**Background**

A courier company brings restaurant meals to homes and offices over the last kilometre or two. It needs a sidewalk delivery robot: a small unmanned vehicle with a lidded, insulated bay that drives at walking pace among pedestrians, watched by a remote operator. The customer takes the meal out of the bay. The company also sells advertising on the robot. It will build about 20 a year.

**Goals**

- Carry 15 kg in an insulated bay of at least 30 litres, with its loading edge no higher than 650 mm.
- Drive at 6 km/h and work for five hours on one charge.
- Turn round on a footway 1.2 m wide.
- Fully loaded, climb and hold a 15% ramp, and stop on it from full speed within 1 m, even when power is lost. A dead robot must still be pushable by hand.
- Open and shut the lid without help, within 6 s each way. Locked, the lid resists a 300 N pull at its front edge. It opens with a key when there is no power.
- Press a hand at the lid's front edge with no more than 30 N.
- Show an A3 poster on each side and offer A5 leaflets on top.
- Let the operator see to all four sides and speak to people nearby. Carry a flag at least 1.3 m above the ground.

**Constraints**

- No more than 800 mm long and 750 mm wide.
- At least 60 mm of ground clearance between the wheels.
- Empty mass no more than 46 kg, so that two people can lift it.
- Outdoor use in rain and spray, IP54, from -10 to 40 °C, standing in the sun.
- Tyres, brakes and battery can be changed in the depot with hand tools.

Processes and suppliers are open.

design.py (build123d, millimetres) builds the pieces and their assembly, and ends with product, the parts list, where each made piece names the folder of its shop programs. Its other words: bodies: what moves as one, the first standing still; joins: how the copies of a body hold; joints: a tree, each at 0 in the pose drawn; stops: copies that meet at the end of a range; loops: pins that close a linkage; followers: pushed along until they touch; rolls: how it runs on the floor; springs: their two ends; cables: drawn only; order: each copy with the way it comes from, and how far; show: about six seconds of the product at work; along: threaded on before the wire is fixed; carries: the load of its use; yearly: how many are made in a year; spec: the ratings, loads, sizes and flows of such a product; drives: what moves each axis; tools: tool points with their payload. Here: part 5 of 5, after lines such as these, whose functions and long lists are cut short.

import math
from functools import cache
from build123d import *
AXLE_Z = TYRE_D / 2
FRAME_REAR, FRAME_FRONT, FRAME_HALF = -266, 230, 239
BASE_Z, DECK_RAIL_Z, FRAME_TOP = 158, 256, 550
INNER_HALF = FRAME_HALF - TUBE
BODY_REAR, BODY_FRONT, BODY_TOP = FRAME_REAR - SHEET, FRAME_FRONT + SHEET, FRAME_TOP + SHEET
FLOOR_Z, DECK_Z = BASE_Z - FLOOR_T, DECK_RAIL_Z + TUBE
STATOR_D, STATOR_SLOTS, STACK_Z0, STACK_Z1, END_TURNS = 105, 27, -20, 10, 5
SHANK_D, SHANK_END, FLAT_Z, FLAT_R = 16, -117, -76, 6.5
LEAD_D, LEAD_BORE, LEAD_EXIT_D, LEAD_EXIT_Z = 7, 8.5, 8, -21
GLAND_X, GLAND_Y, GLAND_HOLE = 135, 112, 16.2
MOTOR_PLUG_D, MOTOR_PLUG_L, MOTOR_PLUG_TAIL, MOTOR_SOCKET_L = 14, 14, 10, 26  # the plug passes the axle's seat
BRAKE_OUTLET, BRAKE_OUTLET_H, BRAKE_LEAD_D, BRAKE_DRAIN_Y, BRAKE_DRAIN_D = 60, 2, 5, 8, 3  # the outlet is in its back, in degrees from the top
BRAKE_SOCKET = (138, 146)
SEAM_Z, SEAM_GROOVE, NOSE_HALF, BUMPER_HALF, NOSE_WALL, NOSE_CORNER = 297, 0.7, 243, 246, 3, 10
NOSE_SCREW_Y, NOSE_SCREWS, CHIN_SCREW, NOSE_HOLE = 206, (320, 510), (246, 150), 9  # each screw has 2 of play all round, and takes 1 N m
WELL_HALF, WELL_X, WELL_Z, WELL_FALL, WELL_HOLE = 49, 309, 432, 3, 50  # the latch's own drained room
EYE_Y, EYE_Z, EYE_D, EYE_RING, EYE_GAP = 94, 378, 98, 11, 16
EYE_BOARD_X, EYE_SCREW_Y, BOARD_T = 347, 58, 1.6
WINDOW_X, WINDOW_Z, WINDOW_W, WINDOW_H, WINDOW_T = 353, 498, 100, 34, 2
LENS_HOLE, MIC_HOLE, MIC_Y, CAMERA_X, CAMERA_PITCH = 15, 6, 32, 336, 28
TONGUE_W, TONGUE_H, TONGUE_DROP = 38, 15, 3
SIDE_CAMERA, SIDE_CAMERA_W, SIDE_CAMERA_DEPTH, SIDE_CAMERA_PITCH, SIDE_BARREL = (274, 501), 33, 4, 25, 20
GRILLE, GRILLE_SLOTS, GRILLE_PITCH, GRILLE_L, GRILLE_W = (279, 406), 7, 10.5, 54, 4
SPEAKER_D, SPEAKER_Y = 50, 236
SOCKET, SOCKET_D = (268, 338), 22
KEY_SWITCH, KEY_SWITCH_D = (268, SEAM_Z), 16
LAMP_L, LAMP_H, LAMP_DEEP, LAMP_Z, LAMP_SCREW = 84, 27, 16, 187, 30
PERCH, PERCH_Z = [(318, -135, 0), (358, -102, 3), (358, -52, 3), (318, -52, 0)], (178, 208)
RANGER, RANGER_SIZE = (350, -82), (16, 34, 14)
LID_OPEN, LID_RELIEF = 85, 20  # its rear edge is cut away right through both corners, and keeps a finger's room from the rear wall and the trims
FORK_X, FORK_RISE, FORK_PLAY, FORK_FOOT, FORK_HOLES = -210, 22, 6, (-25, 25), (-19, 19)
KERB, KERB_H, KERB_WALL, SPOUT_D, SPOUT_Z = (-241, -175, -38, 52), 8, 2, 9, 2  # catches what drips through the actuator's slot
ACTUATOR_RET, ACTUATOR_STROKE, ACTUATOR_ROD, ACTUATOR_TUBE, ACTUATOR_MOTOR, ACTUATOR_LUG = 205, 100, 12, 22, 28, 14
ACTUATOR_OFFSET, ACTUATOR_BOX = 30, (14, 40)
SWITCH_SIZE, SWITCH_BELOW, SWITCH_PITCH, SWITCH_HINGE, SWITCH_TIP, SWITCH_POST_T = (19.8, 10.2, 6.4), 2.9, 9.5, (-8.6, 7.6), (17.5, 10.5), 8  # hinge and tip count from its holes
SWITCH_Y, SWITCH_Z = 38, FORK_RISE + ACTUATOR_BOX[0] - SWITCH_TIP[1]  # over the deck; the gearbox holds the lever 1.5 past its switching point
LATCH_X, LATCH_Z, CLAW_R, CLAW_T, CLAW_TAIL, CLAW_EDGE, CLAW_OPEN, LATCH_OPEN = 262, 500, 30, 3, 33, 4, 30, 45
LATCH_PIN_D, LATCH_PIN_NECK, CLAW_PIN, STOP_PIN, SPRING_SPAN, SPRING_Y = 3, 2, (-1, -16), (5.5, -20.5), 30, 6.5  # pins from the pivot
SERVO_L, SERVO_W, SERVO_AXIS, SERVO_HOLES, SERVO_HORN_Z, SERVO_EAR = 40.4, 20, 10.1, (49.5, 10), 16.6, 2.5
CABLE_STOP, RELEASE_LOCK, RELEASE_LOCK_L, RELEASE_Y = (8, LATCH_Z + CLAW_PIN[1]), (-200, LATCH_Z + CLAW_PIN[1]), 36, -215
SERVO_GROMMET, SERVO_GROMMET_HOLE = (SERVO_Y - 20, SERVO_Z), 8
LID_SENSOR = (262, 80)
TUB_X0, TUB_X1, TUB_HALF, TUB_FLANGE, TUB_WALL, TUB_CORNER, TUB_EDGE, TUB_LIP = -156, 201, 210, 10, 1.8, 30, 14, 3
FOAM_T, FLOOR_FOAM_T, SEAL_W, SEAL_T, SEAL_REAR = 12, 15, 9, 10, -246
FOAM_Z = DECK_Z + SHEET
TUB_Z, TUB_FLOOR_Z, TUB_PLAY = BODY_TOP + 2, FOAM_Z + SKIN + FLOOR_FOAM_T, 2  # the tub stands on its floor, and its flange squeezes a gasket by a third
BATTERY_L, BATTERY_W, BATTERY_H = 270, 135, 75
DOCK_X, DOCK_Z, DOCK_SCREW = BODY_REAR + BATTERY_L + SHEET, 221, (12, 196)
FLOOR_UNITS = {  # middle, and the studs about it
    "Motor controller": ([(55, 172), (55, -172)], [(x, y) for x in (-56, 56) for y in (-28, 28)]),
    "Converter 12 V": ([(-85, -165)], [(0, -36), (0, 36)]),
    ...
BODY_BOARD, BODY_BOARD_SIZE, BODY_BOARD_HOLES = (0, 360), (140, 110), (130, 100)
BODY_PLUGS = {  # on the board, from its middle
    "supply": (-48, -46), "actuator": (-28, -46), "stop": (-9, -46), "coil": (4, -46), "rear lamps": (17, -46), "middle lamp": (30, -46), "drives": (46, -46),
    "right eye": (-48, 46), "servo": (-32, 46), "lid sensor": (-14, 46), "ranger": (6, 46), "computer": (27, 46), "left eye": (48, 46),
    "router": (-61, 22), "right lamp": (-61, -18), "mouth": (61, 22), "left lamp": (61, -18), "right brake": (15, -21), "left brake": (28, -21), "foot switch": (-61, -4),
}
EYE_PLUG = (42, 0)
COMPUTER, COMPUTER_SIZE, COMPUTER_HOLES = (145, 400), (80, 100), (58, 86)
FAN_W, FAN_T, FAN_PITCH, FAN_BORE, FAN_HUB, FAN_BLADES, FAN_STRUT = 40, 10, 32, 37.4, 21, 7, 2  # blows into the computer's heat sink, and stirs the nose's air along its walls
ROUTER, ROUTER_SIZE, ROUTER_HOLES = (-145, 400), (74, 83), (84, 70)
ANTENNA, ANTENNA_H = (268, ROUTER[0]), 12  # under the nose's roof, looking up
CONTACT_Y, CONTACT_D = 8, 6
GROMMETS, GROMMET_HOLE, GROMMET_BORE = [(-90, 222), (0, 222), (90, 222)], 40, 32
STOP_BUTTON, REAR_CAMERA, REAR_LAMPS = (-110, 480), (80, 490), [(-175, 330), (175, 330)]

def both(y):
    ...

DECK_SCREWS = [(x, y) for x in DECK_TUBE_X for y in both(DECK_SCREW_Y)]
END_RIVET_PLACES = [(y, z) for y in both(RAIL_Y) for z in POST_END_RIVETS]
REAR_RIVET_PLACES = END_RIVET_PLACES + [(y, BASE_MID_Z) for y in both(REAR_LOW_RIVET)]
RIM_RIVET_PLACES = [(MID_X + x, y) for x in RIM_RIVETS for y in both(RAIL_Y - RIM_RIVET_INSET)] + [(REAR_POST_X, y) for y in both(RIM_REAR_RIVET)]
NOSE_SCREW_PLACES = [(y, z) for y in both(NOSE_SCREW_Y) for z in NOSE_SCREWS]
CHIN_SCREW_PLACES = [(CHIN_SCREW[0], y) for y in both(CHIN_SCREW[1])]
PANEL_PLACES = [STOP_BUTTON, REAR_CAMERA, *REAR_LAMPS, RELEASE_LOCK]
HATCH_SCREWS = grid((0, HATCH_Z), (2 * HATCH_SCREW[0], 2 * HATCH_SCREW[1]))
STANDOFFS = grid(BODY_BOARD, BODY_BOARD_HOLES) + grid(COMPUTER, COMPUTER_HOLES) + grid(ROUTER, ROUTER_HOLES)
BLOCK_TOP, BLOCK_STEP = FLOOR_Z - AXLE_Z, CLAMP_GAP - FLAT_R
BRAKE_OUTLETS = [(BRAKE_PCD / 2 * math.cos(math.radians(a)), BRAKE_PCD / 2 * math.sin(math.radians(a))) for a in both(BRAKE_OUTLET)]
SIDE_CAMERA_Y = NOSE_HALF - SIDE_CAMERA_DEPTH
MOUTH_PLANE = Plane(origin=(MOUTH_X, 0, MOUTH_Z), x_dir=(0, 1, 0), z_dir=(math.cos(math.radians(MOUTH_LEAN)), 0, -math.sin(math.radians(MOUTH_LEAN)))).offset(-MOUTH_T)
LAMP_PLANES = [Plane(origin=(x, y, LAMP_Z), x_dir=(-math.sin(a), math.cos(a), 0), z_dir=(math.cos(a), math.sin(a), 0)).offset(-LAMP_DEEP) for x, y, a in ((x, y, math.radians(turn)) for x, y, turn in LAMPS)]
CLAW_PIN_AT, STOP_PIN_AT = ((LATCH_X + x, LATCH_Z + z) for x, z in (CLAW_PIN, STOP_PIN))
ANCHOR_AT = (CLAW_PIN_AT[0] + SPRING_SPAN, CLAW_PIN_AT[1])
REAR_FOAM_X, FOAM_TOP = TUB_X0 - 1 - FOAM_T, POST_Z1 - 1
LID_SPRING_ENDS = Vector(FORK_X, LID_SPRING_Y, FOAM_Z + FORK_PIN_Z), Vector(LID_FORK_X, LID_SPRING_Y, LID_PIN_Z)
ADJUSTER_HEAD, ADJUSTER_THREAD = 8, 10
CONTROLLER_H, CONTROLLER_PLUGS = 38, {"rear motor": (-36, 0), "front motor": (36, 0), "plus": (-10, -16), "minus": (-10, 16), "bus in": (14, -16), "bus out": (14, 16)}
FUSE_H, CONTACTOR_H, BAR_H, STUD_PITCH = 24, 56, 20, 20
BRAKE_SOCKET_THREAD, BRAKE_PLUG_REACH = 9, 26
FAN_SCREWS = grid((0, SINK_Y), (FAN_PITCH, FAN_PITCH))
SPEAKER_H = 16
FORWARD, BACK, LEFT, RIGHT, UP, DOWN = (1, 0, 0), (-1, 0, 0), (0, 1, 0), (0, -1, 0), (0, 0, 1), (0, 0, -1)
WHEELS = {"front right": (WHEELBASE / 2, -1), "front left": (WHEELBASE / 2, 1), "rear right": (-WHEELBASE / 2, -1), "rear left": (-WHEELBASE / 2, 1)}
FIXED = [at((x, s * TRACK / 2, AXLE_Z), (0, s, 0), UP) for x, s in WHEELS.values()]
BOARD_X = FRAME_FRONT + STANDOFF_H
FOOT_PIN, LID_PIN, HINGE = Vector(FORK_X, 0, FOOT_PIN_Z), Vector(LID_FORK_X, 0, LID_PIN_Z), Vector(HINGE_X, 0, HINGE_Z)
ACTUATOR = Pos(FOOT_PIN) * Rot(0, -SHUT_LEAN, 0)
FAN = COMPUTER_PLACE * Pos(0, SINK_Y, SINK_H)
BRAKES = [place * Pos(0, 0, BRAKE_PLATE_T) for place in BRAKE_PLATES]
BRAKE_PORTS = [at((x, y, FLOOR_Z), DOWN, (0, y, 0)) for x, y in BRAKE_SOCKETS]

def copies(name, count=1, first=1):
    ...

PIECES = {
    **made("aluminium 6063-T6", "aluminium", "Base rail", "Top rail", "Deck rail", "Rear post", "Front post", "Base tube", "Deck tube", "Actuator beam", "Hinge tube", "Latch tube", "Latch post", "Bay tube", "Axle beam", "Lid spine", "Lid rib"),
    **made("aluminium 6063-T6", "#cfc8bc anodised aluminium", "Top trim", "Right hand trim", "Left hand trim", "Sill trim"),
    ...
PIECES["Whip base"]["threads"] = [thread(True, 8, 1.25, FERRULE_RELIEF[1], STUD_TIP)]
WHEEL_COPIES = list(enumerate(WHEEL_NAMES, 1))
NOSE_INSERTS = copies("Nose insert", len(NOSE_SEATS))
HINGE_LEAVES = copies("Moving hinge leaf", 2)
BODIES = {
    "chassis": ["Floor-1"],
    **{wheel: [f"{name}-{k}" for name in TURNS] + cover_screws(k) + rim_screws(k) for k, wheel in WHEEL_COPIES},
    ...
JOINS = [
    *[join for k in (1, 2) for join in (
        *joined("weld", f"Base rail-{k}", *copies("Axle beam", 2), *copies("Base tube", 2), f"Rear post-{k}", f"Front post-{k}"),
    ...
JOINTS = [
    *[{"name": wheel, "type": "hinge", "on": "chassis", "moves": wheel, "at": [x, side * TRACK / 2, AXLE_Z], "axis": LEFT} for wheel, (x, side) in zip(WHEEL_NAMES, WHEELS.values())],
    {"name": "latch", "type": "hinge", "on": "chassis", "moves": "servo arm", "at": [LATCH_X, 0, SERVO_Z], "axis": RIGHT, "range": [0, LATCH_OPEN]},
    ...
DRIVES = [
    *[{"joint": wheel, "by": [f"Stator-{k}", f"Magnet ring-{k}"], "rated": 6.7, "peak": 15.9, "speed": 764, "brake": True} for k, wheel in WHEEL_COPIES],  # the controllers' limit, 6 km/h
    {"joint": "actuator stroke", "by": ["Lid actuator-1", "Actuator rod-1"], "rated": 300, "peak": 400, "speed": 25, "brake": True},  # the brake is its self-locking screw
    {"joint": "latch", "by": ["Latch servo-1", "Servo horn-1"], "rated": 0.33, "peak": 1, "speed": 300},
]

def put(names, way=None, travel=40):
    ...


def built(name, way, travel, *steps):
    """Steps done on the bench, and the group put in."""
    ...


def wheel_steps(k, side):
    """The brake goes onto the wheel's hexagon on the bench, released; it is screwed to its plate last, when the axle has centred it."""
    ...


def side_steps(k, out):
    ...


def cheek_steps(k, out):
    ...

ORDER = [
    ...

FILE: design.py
    *built("front wall", FORWARD, 40,
           put("Front wall-1"), put(copies("Standoff", len(STANDOFFS)), BACK, 15), put([*copies("Grommet", len(GROMMETS)), "Servo grommet-1"], FORWARD, 15),
           put(["Body board-1", "Computer-1", "Router-1"], FORWARD), put(copies("Board screw with thread lock", len(STANDOFFS)), FORWARD, 15),
           put(["Fan-1", "Fan rotor-1"], FORWARD, 15), put("Fan guard-1", FORWARD, 15), put(copies("Fan screw with thread lock", len(FAN_SCREWS)), FORWARD, 20), put("End foam-1", BACK, 15)),
    put(copies("Front rivet", len(END_RIVET_PLACES)), FORWARD, 20),
    *built("rear wall", BACK, 70,
           put("Rear wall-1"), put(copies("Clinch nut", len(HATCH_SCREWS)), FORWARD, 10), put(["Emergency stop button-1", "Rear camera-1", *copies("Rear lamp", 2), "Release lock-1"], BACK, 50),
           put(copies("Panel nut", len(PANEL_PLACES)), FORWARD, 45), put("Stop contacts-1", FORWARD, 15)),
    put(copies("Rear rivet", len(REAR_RIVET_PLACES)), BACK, 20),
    put("Rim-1", UP), put(copies("Rim rivet", len(RIM_RIVET_PLACES)), UP, 20), put(["Tub gasket-1", *copies("Lid buffer", 2)], UP),
    *built("latch", FORWARD, 70,
           put("Latch bracket-1"), put(["Stop pin-1", "Anchor pin-1"], LEFT, 20), put("Cable adjuster-1", BACK, 20), put("Adjuster nut with thread lock-1", FORWARD, 15),
           *built("claw", LEFT, 20, put("Claw-1"), put("Claw bush-1", RIGHT, 15), put("Claw pin-1", LEFT, 15), put("Claw screw with thread lock-1", LEFT, 25), put("Claw washer-1", RIGHT, 15)), put("Claw nut-1", RIGHT, 15),
           put("Latch servo-1", RIGHT), put(copies("Servo screw with thread lock", 4), RIGHT, 20), put(copies("Servo nut", 4), LEFT, 15),
           *built("servo arm", LEFT, 20, put("Servo horn-1"), put("Drive pin-1", RIGHT, 15), put("Horn screw with thread lock-1", LEFT, 15)), put("Claw spring-1", LEFT, 15)),
    put([*copies("Latch rivet", 2), "Bracket rivet-1", "Nose gasket-1"], FORWARD, 20),
    *built("nose", FORWARD, 150,
           put("Right face-1"), put("Left face-1", LEFT), put("Drain hose-1", DOWN), *built("chin", DOWN, 150, put("Right chin-1"), put("Left chin-1", LEFT)),
           put(NOSE_INSERTS[:len(NOSE_SCREW_PLACES)], BACK, 15), put([*NOSE_INSERTS[len(NOSE_SCREW_PLACES):], *copies("Chin drain", 2)], DOWN, 15), put("Whip insert-1", UP, 60),
           put("Visor tape-1", FORWARD, 15), *built("visor", FORWARD, 15, put("Visor-1"), put(copies("Eye lens", 2), BACK, 15)),
           put([*copies("Eye board", 2), "Front camera-1"], BACK, 130), put([*copies("Eye screw", 4), *copies("Camera screw", 4)], BACK, 15), put("Well grommet-1", BACK, 90), put("Camera window-1", FORWARD, 15),
           *cheek_steps(1, RIGHT), *cheek_steps(2, LEFT), put("Mouth-1", tuple(MOUTH_PLANE.z_dir), 15), put("Status lamp-1", tuple(MOUTH_PLANE.z_dir), 20),
           *[step for k, seat in enumerate(LAMP_PLANES, 1) for step in (put(f"Front lamp-{k}", tuple(seat.z_dir), 30), put(copies("Lamp screw with thread lock", 2, 2 * k - 1), tuple(-seat.z_dir), 15))],
           put("Range finder-1", FORWARD, 25), put(["Charge socket-1", "Socket cap-1"], RIGHT, 30), put(["Key switch-1", "Switch key-1"], RIGHT, 35), {"put": ["Socket nut-1", "Switch nut-1"], "path": [[0, 60, 0], [-60, 0, 0]]},
           put(["Antenna-1", "Lid sensor-1"], DOWN, 20)),
    *[put(copies(name, count, first), way, 60) for count, first, way in ((len(NOSE_SCREW_PLACES), 1, BACK), (len(CHIN_SCREW_PLACES), 1 + len(NOSE_SCREW_PLACES), DOWN)) for name in ("Nose washer", "Nose screw with thread lock")],
    *built("bay floor", UP, 290, put("Deck cover-1"), put("Floor foam-1", UP)), put(copies("Deck screw with thread lock", len(DECK_SCREWS)), UP, 30),
    *built("tub", UP, 280, put("Tub-1"), put("Tub grip-1", RIGHT), put("Tub grip-2", LEFT)),
    {"group": "lid", "steps": [
           put("Lid spine-1"), put("Lid rib-1", BACK), put("Lid plate-1", DOWN), put(copies("Lid rivet", 2), DOWN, 20), put(["Lid fork-1", "Striker-1", "Lid magnet-1"], DOWN),
           put(["Fork rivet-2", "Fork rivet-4", *copies("Striker rivet", 2)], DOWN, 20), put([*HINGE_LEAVES, *copies("Fixed hinge leaf", 2)], DOWN), put(copies("Leaf rivet", 4), DOWN, 20),
           put(copies("Lid foam", 2), UP), put("Spine tape-1", UP), put("Rib tape-1", UP), put("Lid skin-1", UP, 60), put(copies("Tray tape", 2), UP), put("Leaflet tray-1", UP), put("Lid seal-1", DOWN, 80)]},
    {"put": ["@lid"], "path": [[-8.5, 0, 2], [0, 0, 90]]},  # down behind the claw's beak, and forward onto it
    put(copies("Hinge rivet", 4), BACK, 20), put("Pin spacer-1", RIGHT, 15), put("Lid spring-1", RIGHT, 15), put("Long clevis pin-1", RIGHT, 45), put("E-clip-2", BACK, 15),
    *side_steps(1, RIGHT), *side_steps(2, LEFT),
    *[step for k, (_, side) in enumerate(WHEELS.values(), 1) for step in wheel_steps(k, side)],
    put("Battery-1", BACK, BATTERY_L + 20), *built("hatch", BACK, 15, put("Battery hatch-1"), put("Hatch gasket-1", FORWARD, 10), put(copies("Hatch spacer", len(HATCH_SCREWS)), FORWARD, 10)), put(copies("Hatch screw with thread lock", len(HATCH_SCREWS)), BACK, 20),
    put("Whip base-1", UP, 110), put(["Whip-1", "Pennant-1"], UP, 45),
]

# Harness

BEND = 3.5  # radius, in diameters
BED, LOFT, RISER_X, NOSE_LANE = 226, 242, FRAME_REAR + 12, 280  # where cables run: two levels under the deck, up behind it, and in the nose


def leads(d, colours, *points, start="chassis"):
    """Wires side by side from corner to corner; their first end is fast to the body named."""
    points, colours = [Vector(p) for p in points], colours.split()
    ways = [(b - a).normalized() for a, b in zip(points, points[1:])]
    across = ways[0].cross(Vector(FORWARD if abs(ways[0].Z) > 0.9 else UP)).normalized()
    through = [(points[0], ways[0], across)]
    for corner, into, out in zip(points[1:], ways, ways[1:]):
        turn = into.get_angle(out)
        reach, before, across = BEND * d * len(colours) * math.tan(math.radians(turn) / 2), across, across.rotate(Axis((0, 0, 0), into.cross(out)), turn)
        through += [(corner - into * reach, into, before), (corner + out * reach, out, across)]
    through.append((points[-1], ways[-1], across))
    return [{"d": d, "finish": f"{colour} rubber",
             "through": [["chassis" if k else start, [round(v, 2) for v in p + side * d * (n - (len(colours) - 1) / 2)], [round(v, 4) for v in way]] for k, (p, way, side) in enumerate(through)]}
            for n, colour in enumerate(colours)]


def cable(d, colour, *points):
    return leads(d, colour, *points)[0]


def twin(*points, d=1.6):
    return leads(d, "red black", *points)


def arch(d, colour, one, other, z):
    return cable(d, colour, one, (*one[:2], z), (*other[:2], z), other)


def terminal(name, x, y, z, k=0):
    middle = FLOOR_UNITS[name][0][k]
    return middle[0] + x, middle[1] + y, BASE_Z + z


def controller_socket(k, name):
    return terminal("Motor controller", *CONTROLLER_PLUGS[name], CONTROLLER_H, k)


def plug(name, x=NOSE_LANE):
    """Out of a socket of the body board."""
    y, z = BODY_BOARD[0] + BODY_PLUGS[name][0], BODY_BOARD[1] + BODY_PLUGS[name][1]
    return (BOARD_X + BOARD_T, y, z), (x, y, z)


def aft(grommet, seat, end, x=NOSE_LANE):
    """From the nose through one of six seats in a grommet."""
    y, z = GROMMETS[grommet][0] + 9.5 * math.cos(seat * math.pi / 3), GROMMETS[grommet][1] + 9.5 * math.sin(seat * math.pi / 3)
    return (x, y, z), (end, y, z)


def risen(grommet, seat, x=NOSE_LANE):
    """On to the rear wall, and up behind the deck."""
    first, last = aft(grommet, seat, RISER_X, x)
    return first, last, (RISER_X, last[1], DECK_Z + 30)


def converter_lead(name, x, z):
    side = math.copysign(1, FLOOR_UNITS[name][0][0][1])
    end, near = terminal(name, x, -29 * side, 12), terminal(name, x, -55 * side, 12)
    return (*near[:2], z), near, end


def computer_port(y):
    """Into the sockets along the computer's lower edge."""
    y, z = COMPUTER[0] + y, COMPUTER[1] - COMPUTER_SIZE[1] / 2
    return (NOSE_LANE + 5, y, z - 35), (BOARD_X + 9, y, z - 35), (BOARD_X + 9, y, z)


def computer_header(side, z):
    return [(x, COMPUTER[0] + 33.5 * side, COMPUTER[1] + z) for x in (NOSE_LANE, BOARD_X + 12)]


def router_port(y, side):
    y, z = ROUTER[0] + y, ROUTER[1] + side * ROUTER_SIZE[1] / 2
    return (BOARD_X + 12, y, z), (BOARD_X + 12, y, z + 30 * side), (NOSE_LANE + 15, y, z + 30 * side)


def behind(plane, x, y, z, depth=22):
    return plane.from_local_coords((x, y, z - depth)), plane.from_local_coords((x, y, z))


def motor_leads(place, x, side):
    """The jacketed leads from the controller to the socket and from the plug up the axle's bore, and the cores on to the winding."""
    end = controller_socket(side < 0, "front motor" if x > 0 else "rear motor")
    gland, jacket = (math.copysign(GLAND_X, x), side * GLAND_Y), LEAD_EXIT_Z - 14
    local = lambda *points: [(place * Pos(*p)).position for p in points]
    ring_z = STACK_Z0 - END_TURNS + 1
    cores = [cable(2.4, colour, *local((z - 1, y, jacket), (z - 1, y, LEAD_EXIT_Z - z), (19, y, LEAD_EXIT_Z - z), (27, 2 * y, ring_z), (33.2, 2 * y, ring_z)))
             for colour, y, z in (("yellow", -1.7, 0), ("green", 0, -1.7), ("blue", 1.7, 0), ("grey", 0, 1.7))]
    return [cable(LEAD_D, "black", *local((0, 0, SHANK_END - MOTOR_PLUG_L - MOTOR_SOCKET_L)), (x, gland[1], AXLE_Z), (*gland, AXLE_Z), (*gland, BED), (*end[:2], BED), end),
            cable(LEAD_D, "black", *local((0, 0, SHANK_END + MOTOR_PLUG_TAIL), (0, 0, jacket))), *cores]


def brake_lead(place, port):
    """Sheathed, from the brake's back through the skirt's notch to its plug: all of it lies inboard of what turns."""
    end = (port * Pos(BRAKE_PLUG_REACH, 0, BLOCK_TOP)).position
    start = min(((place * Pos(x, y, -BRAKE_OUTLET_H)).position for x, y in BRAKE_OUTLETS), key=lambda p: abs(p.X))
    inward = Vector(0, -math.copysign(15, start.Y), 0)
    return cable(BRAKE_LEAD_D, "black", start, start + inward * 1.5, end - inward, end)


def brake_feed(side, name, grommet, seat):
    """From the body board to the front brake's socket, and on to the rear one's."""
    (x, y), top, level = (BRAKE_SOCKET[0], side * BRAKE_SOCKET[1]), FLOOR_Z + BRAKE_SOCKET_THREAD, LOFT - 8
    return [*twin(*plug(name, 266), *aft(grommet, seat, 200, 266), (x + 40, y, level), (x + 2, y, level), (x + 2, y, top)),
            *twin((x - 2, y, top), (x - 2, y, level), (-x, y, level), (-x, y, top))]


DOCK_FACE = DOCK_X + 16
FUSE_IN, FUSE_OUT = (terminal("Fuse holder", 0, y, FUSE_H) for y in both(STUD_PITCH / 2))
CONTACTOR_IN, CONTACTOR_OUT = (terminal("Contactor", 0, y, CONTACTOR_H) for y in both(STUD_PITCH / 2))
MINUS = [terminal("Minus bar", 0, 11 * (k - 1.5), BAR_H) for k in range(4)]
SWITCH_BACK, SOCKET_BACK = 24 - NOSE_HALF, 18 - NOSE_HALF
CHARGE_IN, CHARGE_OUT = (terminal("Charge fuse", 0, y, FUSE_H) for y in both(STUD_PITCH / 2))
BAY_LANE = FRAME_FRONT - FOAM_T - 5  # between the tub and the end foam
ACTUATOR_LEAD = tuple((ACTUATOR * Pos(0, ACTUATOR_OFFSET + ACTUATOR_MOTOR / 2 + 2, sum(ACTUATOR_BOX) / 2)).position)
SWITCH_LANE, SWITCH_LEVEL = aft(2, 5, RISER_X)[0][1], FOAM_Z + KERB_H + 4
FAN_LEAD = (FAN * Pos(0, -FAN_W / 2, FAN_STRUT / 2)).position

# 36 V drive rail, 64 A at peak: battery, plug, 70 A fuse, contactor, both motor controllers, and back by the minus bar; 6 and 4 mm2 silicone wire.
#   Each controller drives the two hub motors of its side and reads their Hall sensors: three phases of 2.5 mm2 and five signal wires in one lead, with a plug at the axle's end.
#   At 0.69 N m/A the peak of 15.9 N m takes 23 A in the phases; up to 6 km/h that draws no more than 16 A from the rail. The controllers take their orders from the body board by CAN.
# 36 V service rail, 5 A: fused tap, key switch, both converters. The charge socket, 42 V 5 A, reaches the plug's charge pins through a diode and a 7.5 A fuse, so its own pins are dead.
# 12 V rail, 8 A, from its converter to the body board, which feeds: three front lamps (0.75 A), two rear lamps, two eye boards (0.15 A), the status lamp and the router (0.4 A).
# 12 V stop rail, from the 12 V rail through both contacts of the stop button: the contactor's coil (0.3 A), the four brakes behind a 4 A fuse of their own (0.85 A each to lift, 2.5 W each to hold),
#   the lid actuator (transistor bridge, 3 A, potentiometer to an input; the foot switch lies in series with the gate of the closing stroke), and the latch servo's own 5 V (2 A, pulse output). The button cuts all six drives and leaves the link up.
#   The watchdog's transistors lie in series with the coil and the brakes. The motors brake in service; button, watchdog, key, a blown fuse or a flat battery let the brakes close.
# 5 V rail of the body board, 2 A: lid sensor and range finder (inputs).
# 5 V computer rail, 5 A, from its own converter: computer, its fan (0.2 A), four USB cameras and two loudspeakers; serial line to the body board, Ethernet to the router.
# A jacketed cable, and the five Hall wires in each motor, are drawn as one strand; the plugs inside, the charge pins, the ties to the frame, the slack that lets the nose be laid aside
# and the long loop by which the release cable hangs on the claw's pin are left out
CABLES = [
    *[lead for place, (x, side) in zip(FIXED, WHEELS.values()) for lead in motor_leads(place, x, side)],
    cable(5, "red", (DOCK_FACE, -CONTACT_Y, DOCK_Z), (DOCK_FACE + 20, -CONTACT_Y, DOCK_Z), (*FUSE_IN[:2], DOCK_Z), FUSE_IN),
    cable(5, "black", (DOCK_FACE, CONTACT_Y, DOCK_Z), (DOCK_FACE + 15, CONTACT_Y, DOCK_Z), (*MINUS[0][:2], DOCK_Z), MINUS[0]),
    arch(5, "red", FUSE_OUT, CONTACTOR_IN, LOFT - 6),
    *[arch(4, "red", CONTACTOR_OUT, controller_socket(k, "plus"), LOFT + 6) for k in (0, 1)],
    *[arch(4, "black", MINUS[2 - k], controller_socket(k, "minus"), BED - 14 + 6 * k) for k in (0, 1)],
    cable(3, "red", (KEY_SWITCH[0], SWITCH_BACK, SEAM_Z - 3), (KEY_SWITCH[0], SWITCH_BACK + 30, SEAM_Z - 3), *aft(0, 5, 115, 262), terminal("Fuse holder", 32, 0, 12), terminal("Fuse holder", 12, 0, 12)),
    cable(3, "red", (KEY_SWITCH[0], SWITCH_BACK, SEAM_Z + 3), (KEY_SWITCH[0], SWITCH_BACK + 36, SEAM_Z + 3), *aft(0, 4, -60, 268), *converter_lead("Converter 12 V", -20, BED - 12)),
    cable(3, "red", *converter_lead("Converter 12 V", -12, LOFT)[::-1], (DOCK_FACE + 12, -GLAND_Y + 10, LOFT), (DOCK_FACE + 12, GLAND_Y - 10, LOFT), *converter_lead("Converter 5 V", -12, LOFT)),
    cable(3, "black", MINUS[3], (*MINUS[3][:2], BED - 26), (DOCK_FACE, GLAND_Y - 10, BED - 26), *converter_lead("Converter 5 V", 0, BED - 26)),
    cable(3, "black", MINUS[3], (*MINUS[3][:2], BED - 26), (DOCK_FACE + 20, 10 - GLAND_Y, BED - 26), *converter_lead("Converter 12 V", 0, BED - 26)),
    *twin((SOCKET[0], SOCKET_BACK, SOCKET[1]), (SOCKET[0], SOCKET_BACK + 30, SOCKET[1]), *aft(0, 1, 100, 274), (*CHARGE_IN[:2], BED + 4), CHARGE_IN, d=2.2),
    *twin(CHARGE_OUT, (*CHARGE_OUT[:2], DOCK_Z + 5), (CHARGE_OUT[0], 0, DOCK_Z + 5), (DOCK_FACE, 0, DOCK_Z + 5), d=2.2),
    *[brake_lead(place, port) for place, port in zip(BRAKES, BRAKE_PORTS)], *brake_feed(-1, "right brake", 1, 2), *brake_feed(1, "left brake", 2, 4),
    cable(5, "black", (BODY_FRONT - 2, *CABLE_STOP), (BAY_LANE - 5, *CABLE_STOP), (BAY_LANE - 5, RELEASE_Y, CABLE_STOP[1]), (REAR_FOAM_X - 10, RELEASE_Y, CABLE_STOP[1]), (FORK_X - 10, *RELEASE_LOCK), (BODY_REAR + RELEASE_LOCK_L, *RELEASE_LOCK)),
    cable(1.5, "grey", (BODY_FRONT - 2, *CABLE_STOP), (BODY_FRONT + ADJUSTER_THREAD + 2, *CABLE_STOP), (CLAW_PIN_AT[0] - LATCH_PIN_D / 2, CLAW_T, CLAW_PIN_AT[1])),
    *twin(*plug("supply"), *aft(0, 3, -30), *converter_lead("Converter 12 V", 18, GROMMETS[0][1]), d=2.5),
    *twin(*computer_header(-1, -20)[::-1], *aft(2, 0, -30), *converter_lead("Converter 5 V", 18, GROMMETS[2][1]), d=2.5),
    cable(4, "violet", *plug("drives"), *aft(1, 1, 180), (*controller_socket(0, "bus in")[:2], BED + 4), controller_socket(0, "bus in")),
    arch(4, "violet", controller_socket(0, "bus out"), controller_socket(1, "bus in"), LOFT),
    *twin(*plug("coil"), *aft(1, 4, 195), terminal("Contactor", 45, 0, 35), terminal("Contactor", 20, 0, 35)),
    *leads(2, "yellow yellow", *plug("stop", 288), *risen(0, 2, 288), (BODY_REAR + 33, STOP_BUTTON[0], STOP_BUTTON[1] - 70), (BODY_REAR + 33, STOP_BUTTON[0], STOP_BUTTON[1] - 19)),
    *[lead for (y, z), grommet, seat in zip(REAR_LAMPS, (0, 2), (0, 3)) for lead in twin(*plug("rear lamps", 272), *risen(grommet, seat, 272), (BODY_REAR + 62, y, z), (BODY_REAR + 36, y, z))],
    cable(4, "black", *computer_port(-18)[::-1], *risen(2, 1), (BODY_REAR + 55, *REAR_CAMERA), (BODY_REAR + 22, *REAR_CAMERA)),
    *leads(5, "black", ACTUATOR_LEAD, (ACTUATOR_LEAD[0], GROMMETS[2][0] - 5, ACTUATOR_LEAD[2]), (RISER_X, GROMMETS[2][0] - 5, ACTUATOR_LEAD[2]), *aft(2, 2, RISER_X, 296)[::-1], *plug("actuator", 296)[::-1], start="actuator"),
    *leads(1.2, "black black", *plug("foot switch", 284), *aft(2, 5, RISER_X, 284), (RISER_X, SWITCH_LANE, SWITCH_LEVEL), (FORK_X, SWITCH_LANE, SWITCH_LEVEL), (FORK_X, SWITCH_Y, SWITCH_LEVEL), (FORK_X, SWITCH_Y, FOAM_Z + SWITCH_Z - SWITCH_BELOW)),
    *twin(FAN_LEAD, FAN_LEAD - Vector(0, 0, 14), (FAN_LEAD.X, *computer_header(1, -28)[0][1:]), computer_header(1, -28)[1], d=1.2),
    *leads(1.2, "orange red brown", *plug("servo", LATCH_X), *aft(1, 3, BAY_LANE, LATCH_X), (BAY_LANE, *SERVO_GROMMET), (LATCH_X - SERVO_AXIS, *SERVO_GROMMET)),
    *leads(1, "red white black", *plug("lid sensor", 270), (*LID_SENSOR, WELL_Z - 16), (*LID_SENSOR, BODY_TOP - NOSE_WALL - 5)),
    *leads(1, "red white green black", *plug("ranger", 302), (302, RANGER[1], 290), (302, RANGER[1], PERCH_Z[1] + 6), (RANGER[0] - RANGER_SIZE[0] / 2, RANGER[1], PERCH_Z[1] + 6)),
    *[lead for name, y in zip(("right eye", "left eye"), both(EYE_Y)) for lead in twin(*plug(name), (310, y + EYE_PLUG[0], EYE_Z), (EYE_BOARD_X, y + EYE_PLUG[0], EYE_Z))],
    *twin(*plug("mouth", 305), *behind(MOUTH_PLANE, 0, -TONGUE_DROP, -8)),
    *[lead for name, seat in zip(("middle lamp", "right lamp", "left lamp"), LAMP_PLANES) for lead in twin(*plug(name, 292), *behind(seat, LAMP_SCREW / 2, 0, 0))],
    *twin(*plug("router", NOSE_LANE + 15), *router_port(20, -1)[::-1]),
    *leads(1, "white green black", *plug("computer"), *computer_header(-1, 20)),
    cable(4, "grey", *router_port(0, -1), *computer_port(-9)),
    *[cable(2.8, "black", *router_port(y, 1)[:2], (ANTENNA[0], ANTENNA[1] + y, NOSE_SCREWS[1]), (ANTENNA[0], ANTENNA[1] + y, BODY_TOP - NOSE_WALL - ANTENNA_H)) for y in (-12, -4, 4, 12)],
    cable(3.5, "black", (CAMERA_X - BOARD_T - 5, 0, WINDOW_Z), (WELL_X + 8, 0, WINDOW_Z), (WELL_X + 8, COMPUTER[0] - 60, WELL_Z), (305, COMPUTER[0], EYE_Z), *computer_port(0)),
    *[cable(3.5, "black", (SIDE_CAMERA[0], s * (SIDE_CAMERA_Y - 16), SIDE_CAMERA[1]), (SIDE_CAMERA[0], s * (INNER_HALF - 25), SIDE_CAMERA[1]), (288, s * (COMPUTER[0] + 30), WELL_Z - 12), (288, COMPUTER[0] + port, WELL_Z - 22), *computer_port(port)) for s, port in ((-1, 9), (1, 18))],
    *twin((GRILLE[0], SPEAKER_H - SPEAKER_Y, GRILLE[1]), (GRILLE[0], 20 - INNER_HALF, GRILLE[1]), (NOSE_LANE + 14, -COMPUTER[0], WELL_Z - 12), (NOSE_LANE + 14, COMPUTER[0], WELL_Z - 12), *computer_header(1, 22)),
    *twin((GRILLE[0], SPEAKER_Y - SPEAKER_H, GRILLE[1]), (GRILLE[0], INNER_HALF - 15, GRILLE[1]), *computer_header(1, -20)),
]

product = {
    "name": "Sidewalk delivery robot",
    "yearly": 20,
    "pieces": PIECES,
    "bodies": BODIES,
    "joins": JOINS,
    "joints": JOINTS,
    "loops": [{"between": ["actuator", "chassis"], "at": tuple(FOOT_PIN), "axis": LEFT}],  # weight and spring keep the pin at the bottom of its slot, so it is a hinge here
    "followers": [{"joint": "claw", "between": ["Claw-1", "Drive pin-1"], "toward": -1}],
    "stops": [{"joint": "claw", "at": 0, "between": ["Claw-1", "Stop pin-1"]}],
    "springs": [{"copy": "Claw spring-1", "from": ["chassis", [ANCHOR_AT[0], SPRING_Y, ANCHOR_AT[1]]], "to": ["claw", [CLAW_PIN_AT[0], SPRING_Y, CLAW_PIN_AT[1]]]},
                {"copy": "Lid spring-1", "from": ["chassis", tuple(LID_SPRING_ENDS[0])], "to": ["actuator rod", tuple(LID_SPRING_ENDS[1])]}],
    "drives": DRIVES,
    "rolls": {"along": FORWARD, "wheels": [[wheel, f"Tyre-{k}"] for k, wheel in WHEEL_COPIES]},
    "tools": [{"on": "Tub-1", "at": [(TUB_X0 + TUB_X1) / 2, 0, TUB_FLOOR_Z + TUB_WALL], "payload_kg": 15}],
    "carries": [{"on": ["Tub-1"], "newtons": 150}],
    "spec": {"grams": 36000, "volts": 36, "watts": 100, "run_hours": 5, "ip": 54, "use": "outdoor"},
    "cables": CABLES,
    "order": ORDER,
    "show": [
        {"move": {"roll": 600}, "seconds": 1.6},
        {"light": True, "seconds": 0.3},
        {"move": {"latch": LATCH_OPEN}, "seconds": 0.4},
        {"move": {"lid": LID_OPEN}, "seconds": 1.5},
        {"move": {"lid": 0}, "seconds": 1.3},
        {"move": {"latch": 0}, "seconds": 0.4},
        {"move": {"roll": 0}, "seconds": 1.2},
    ],
}
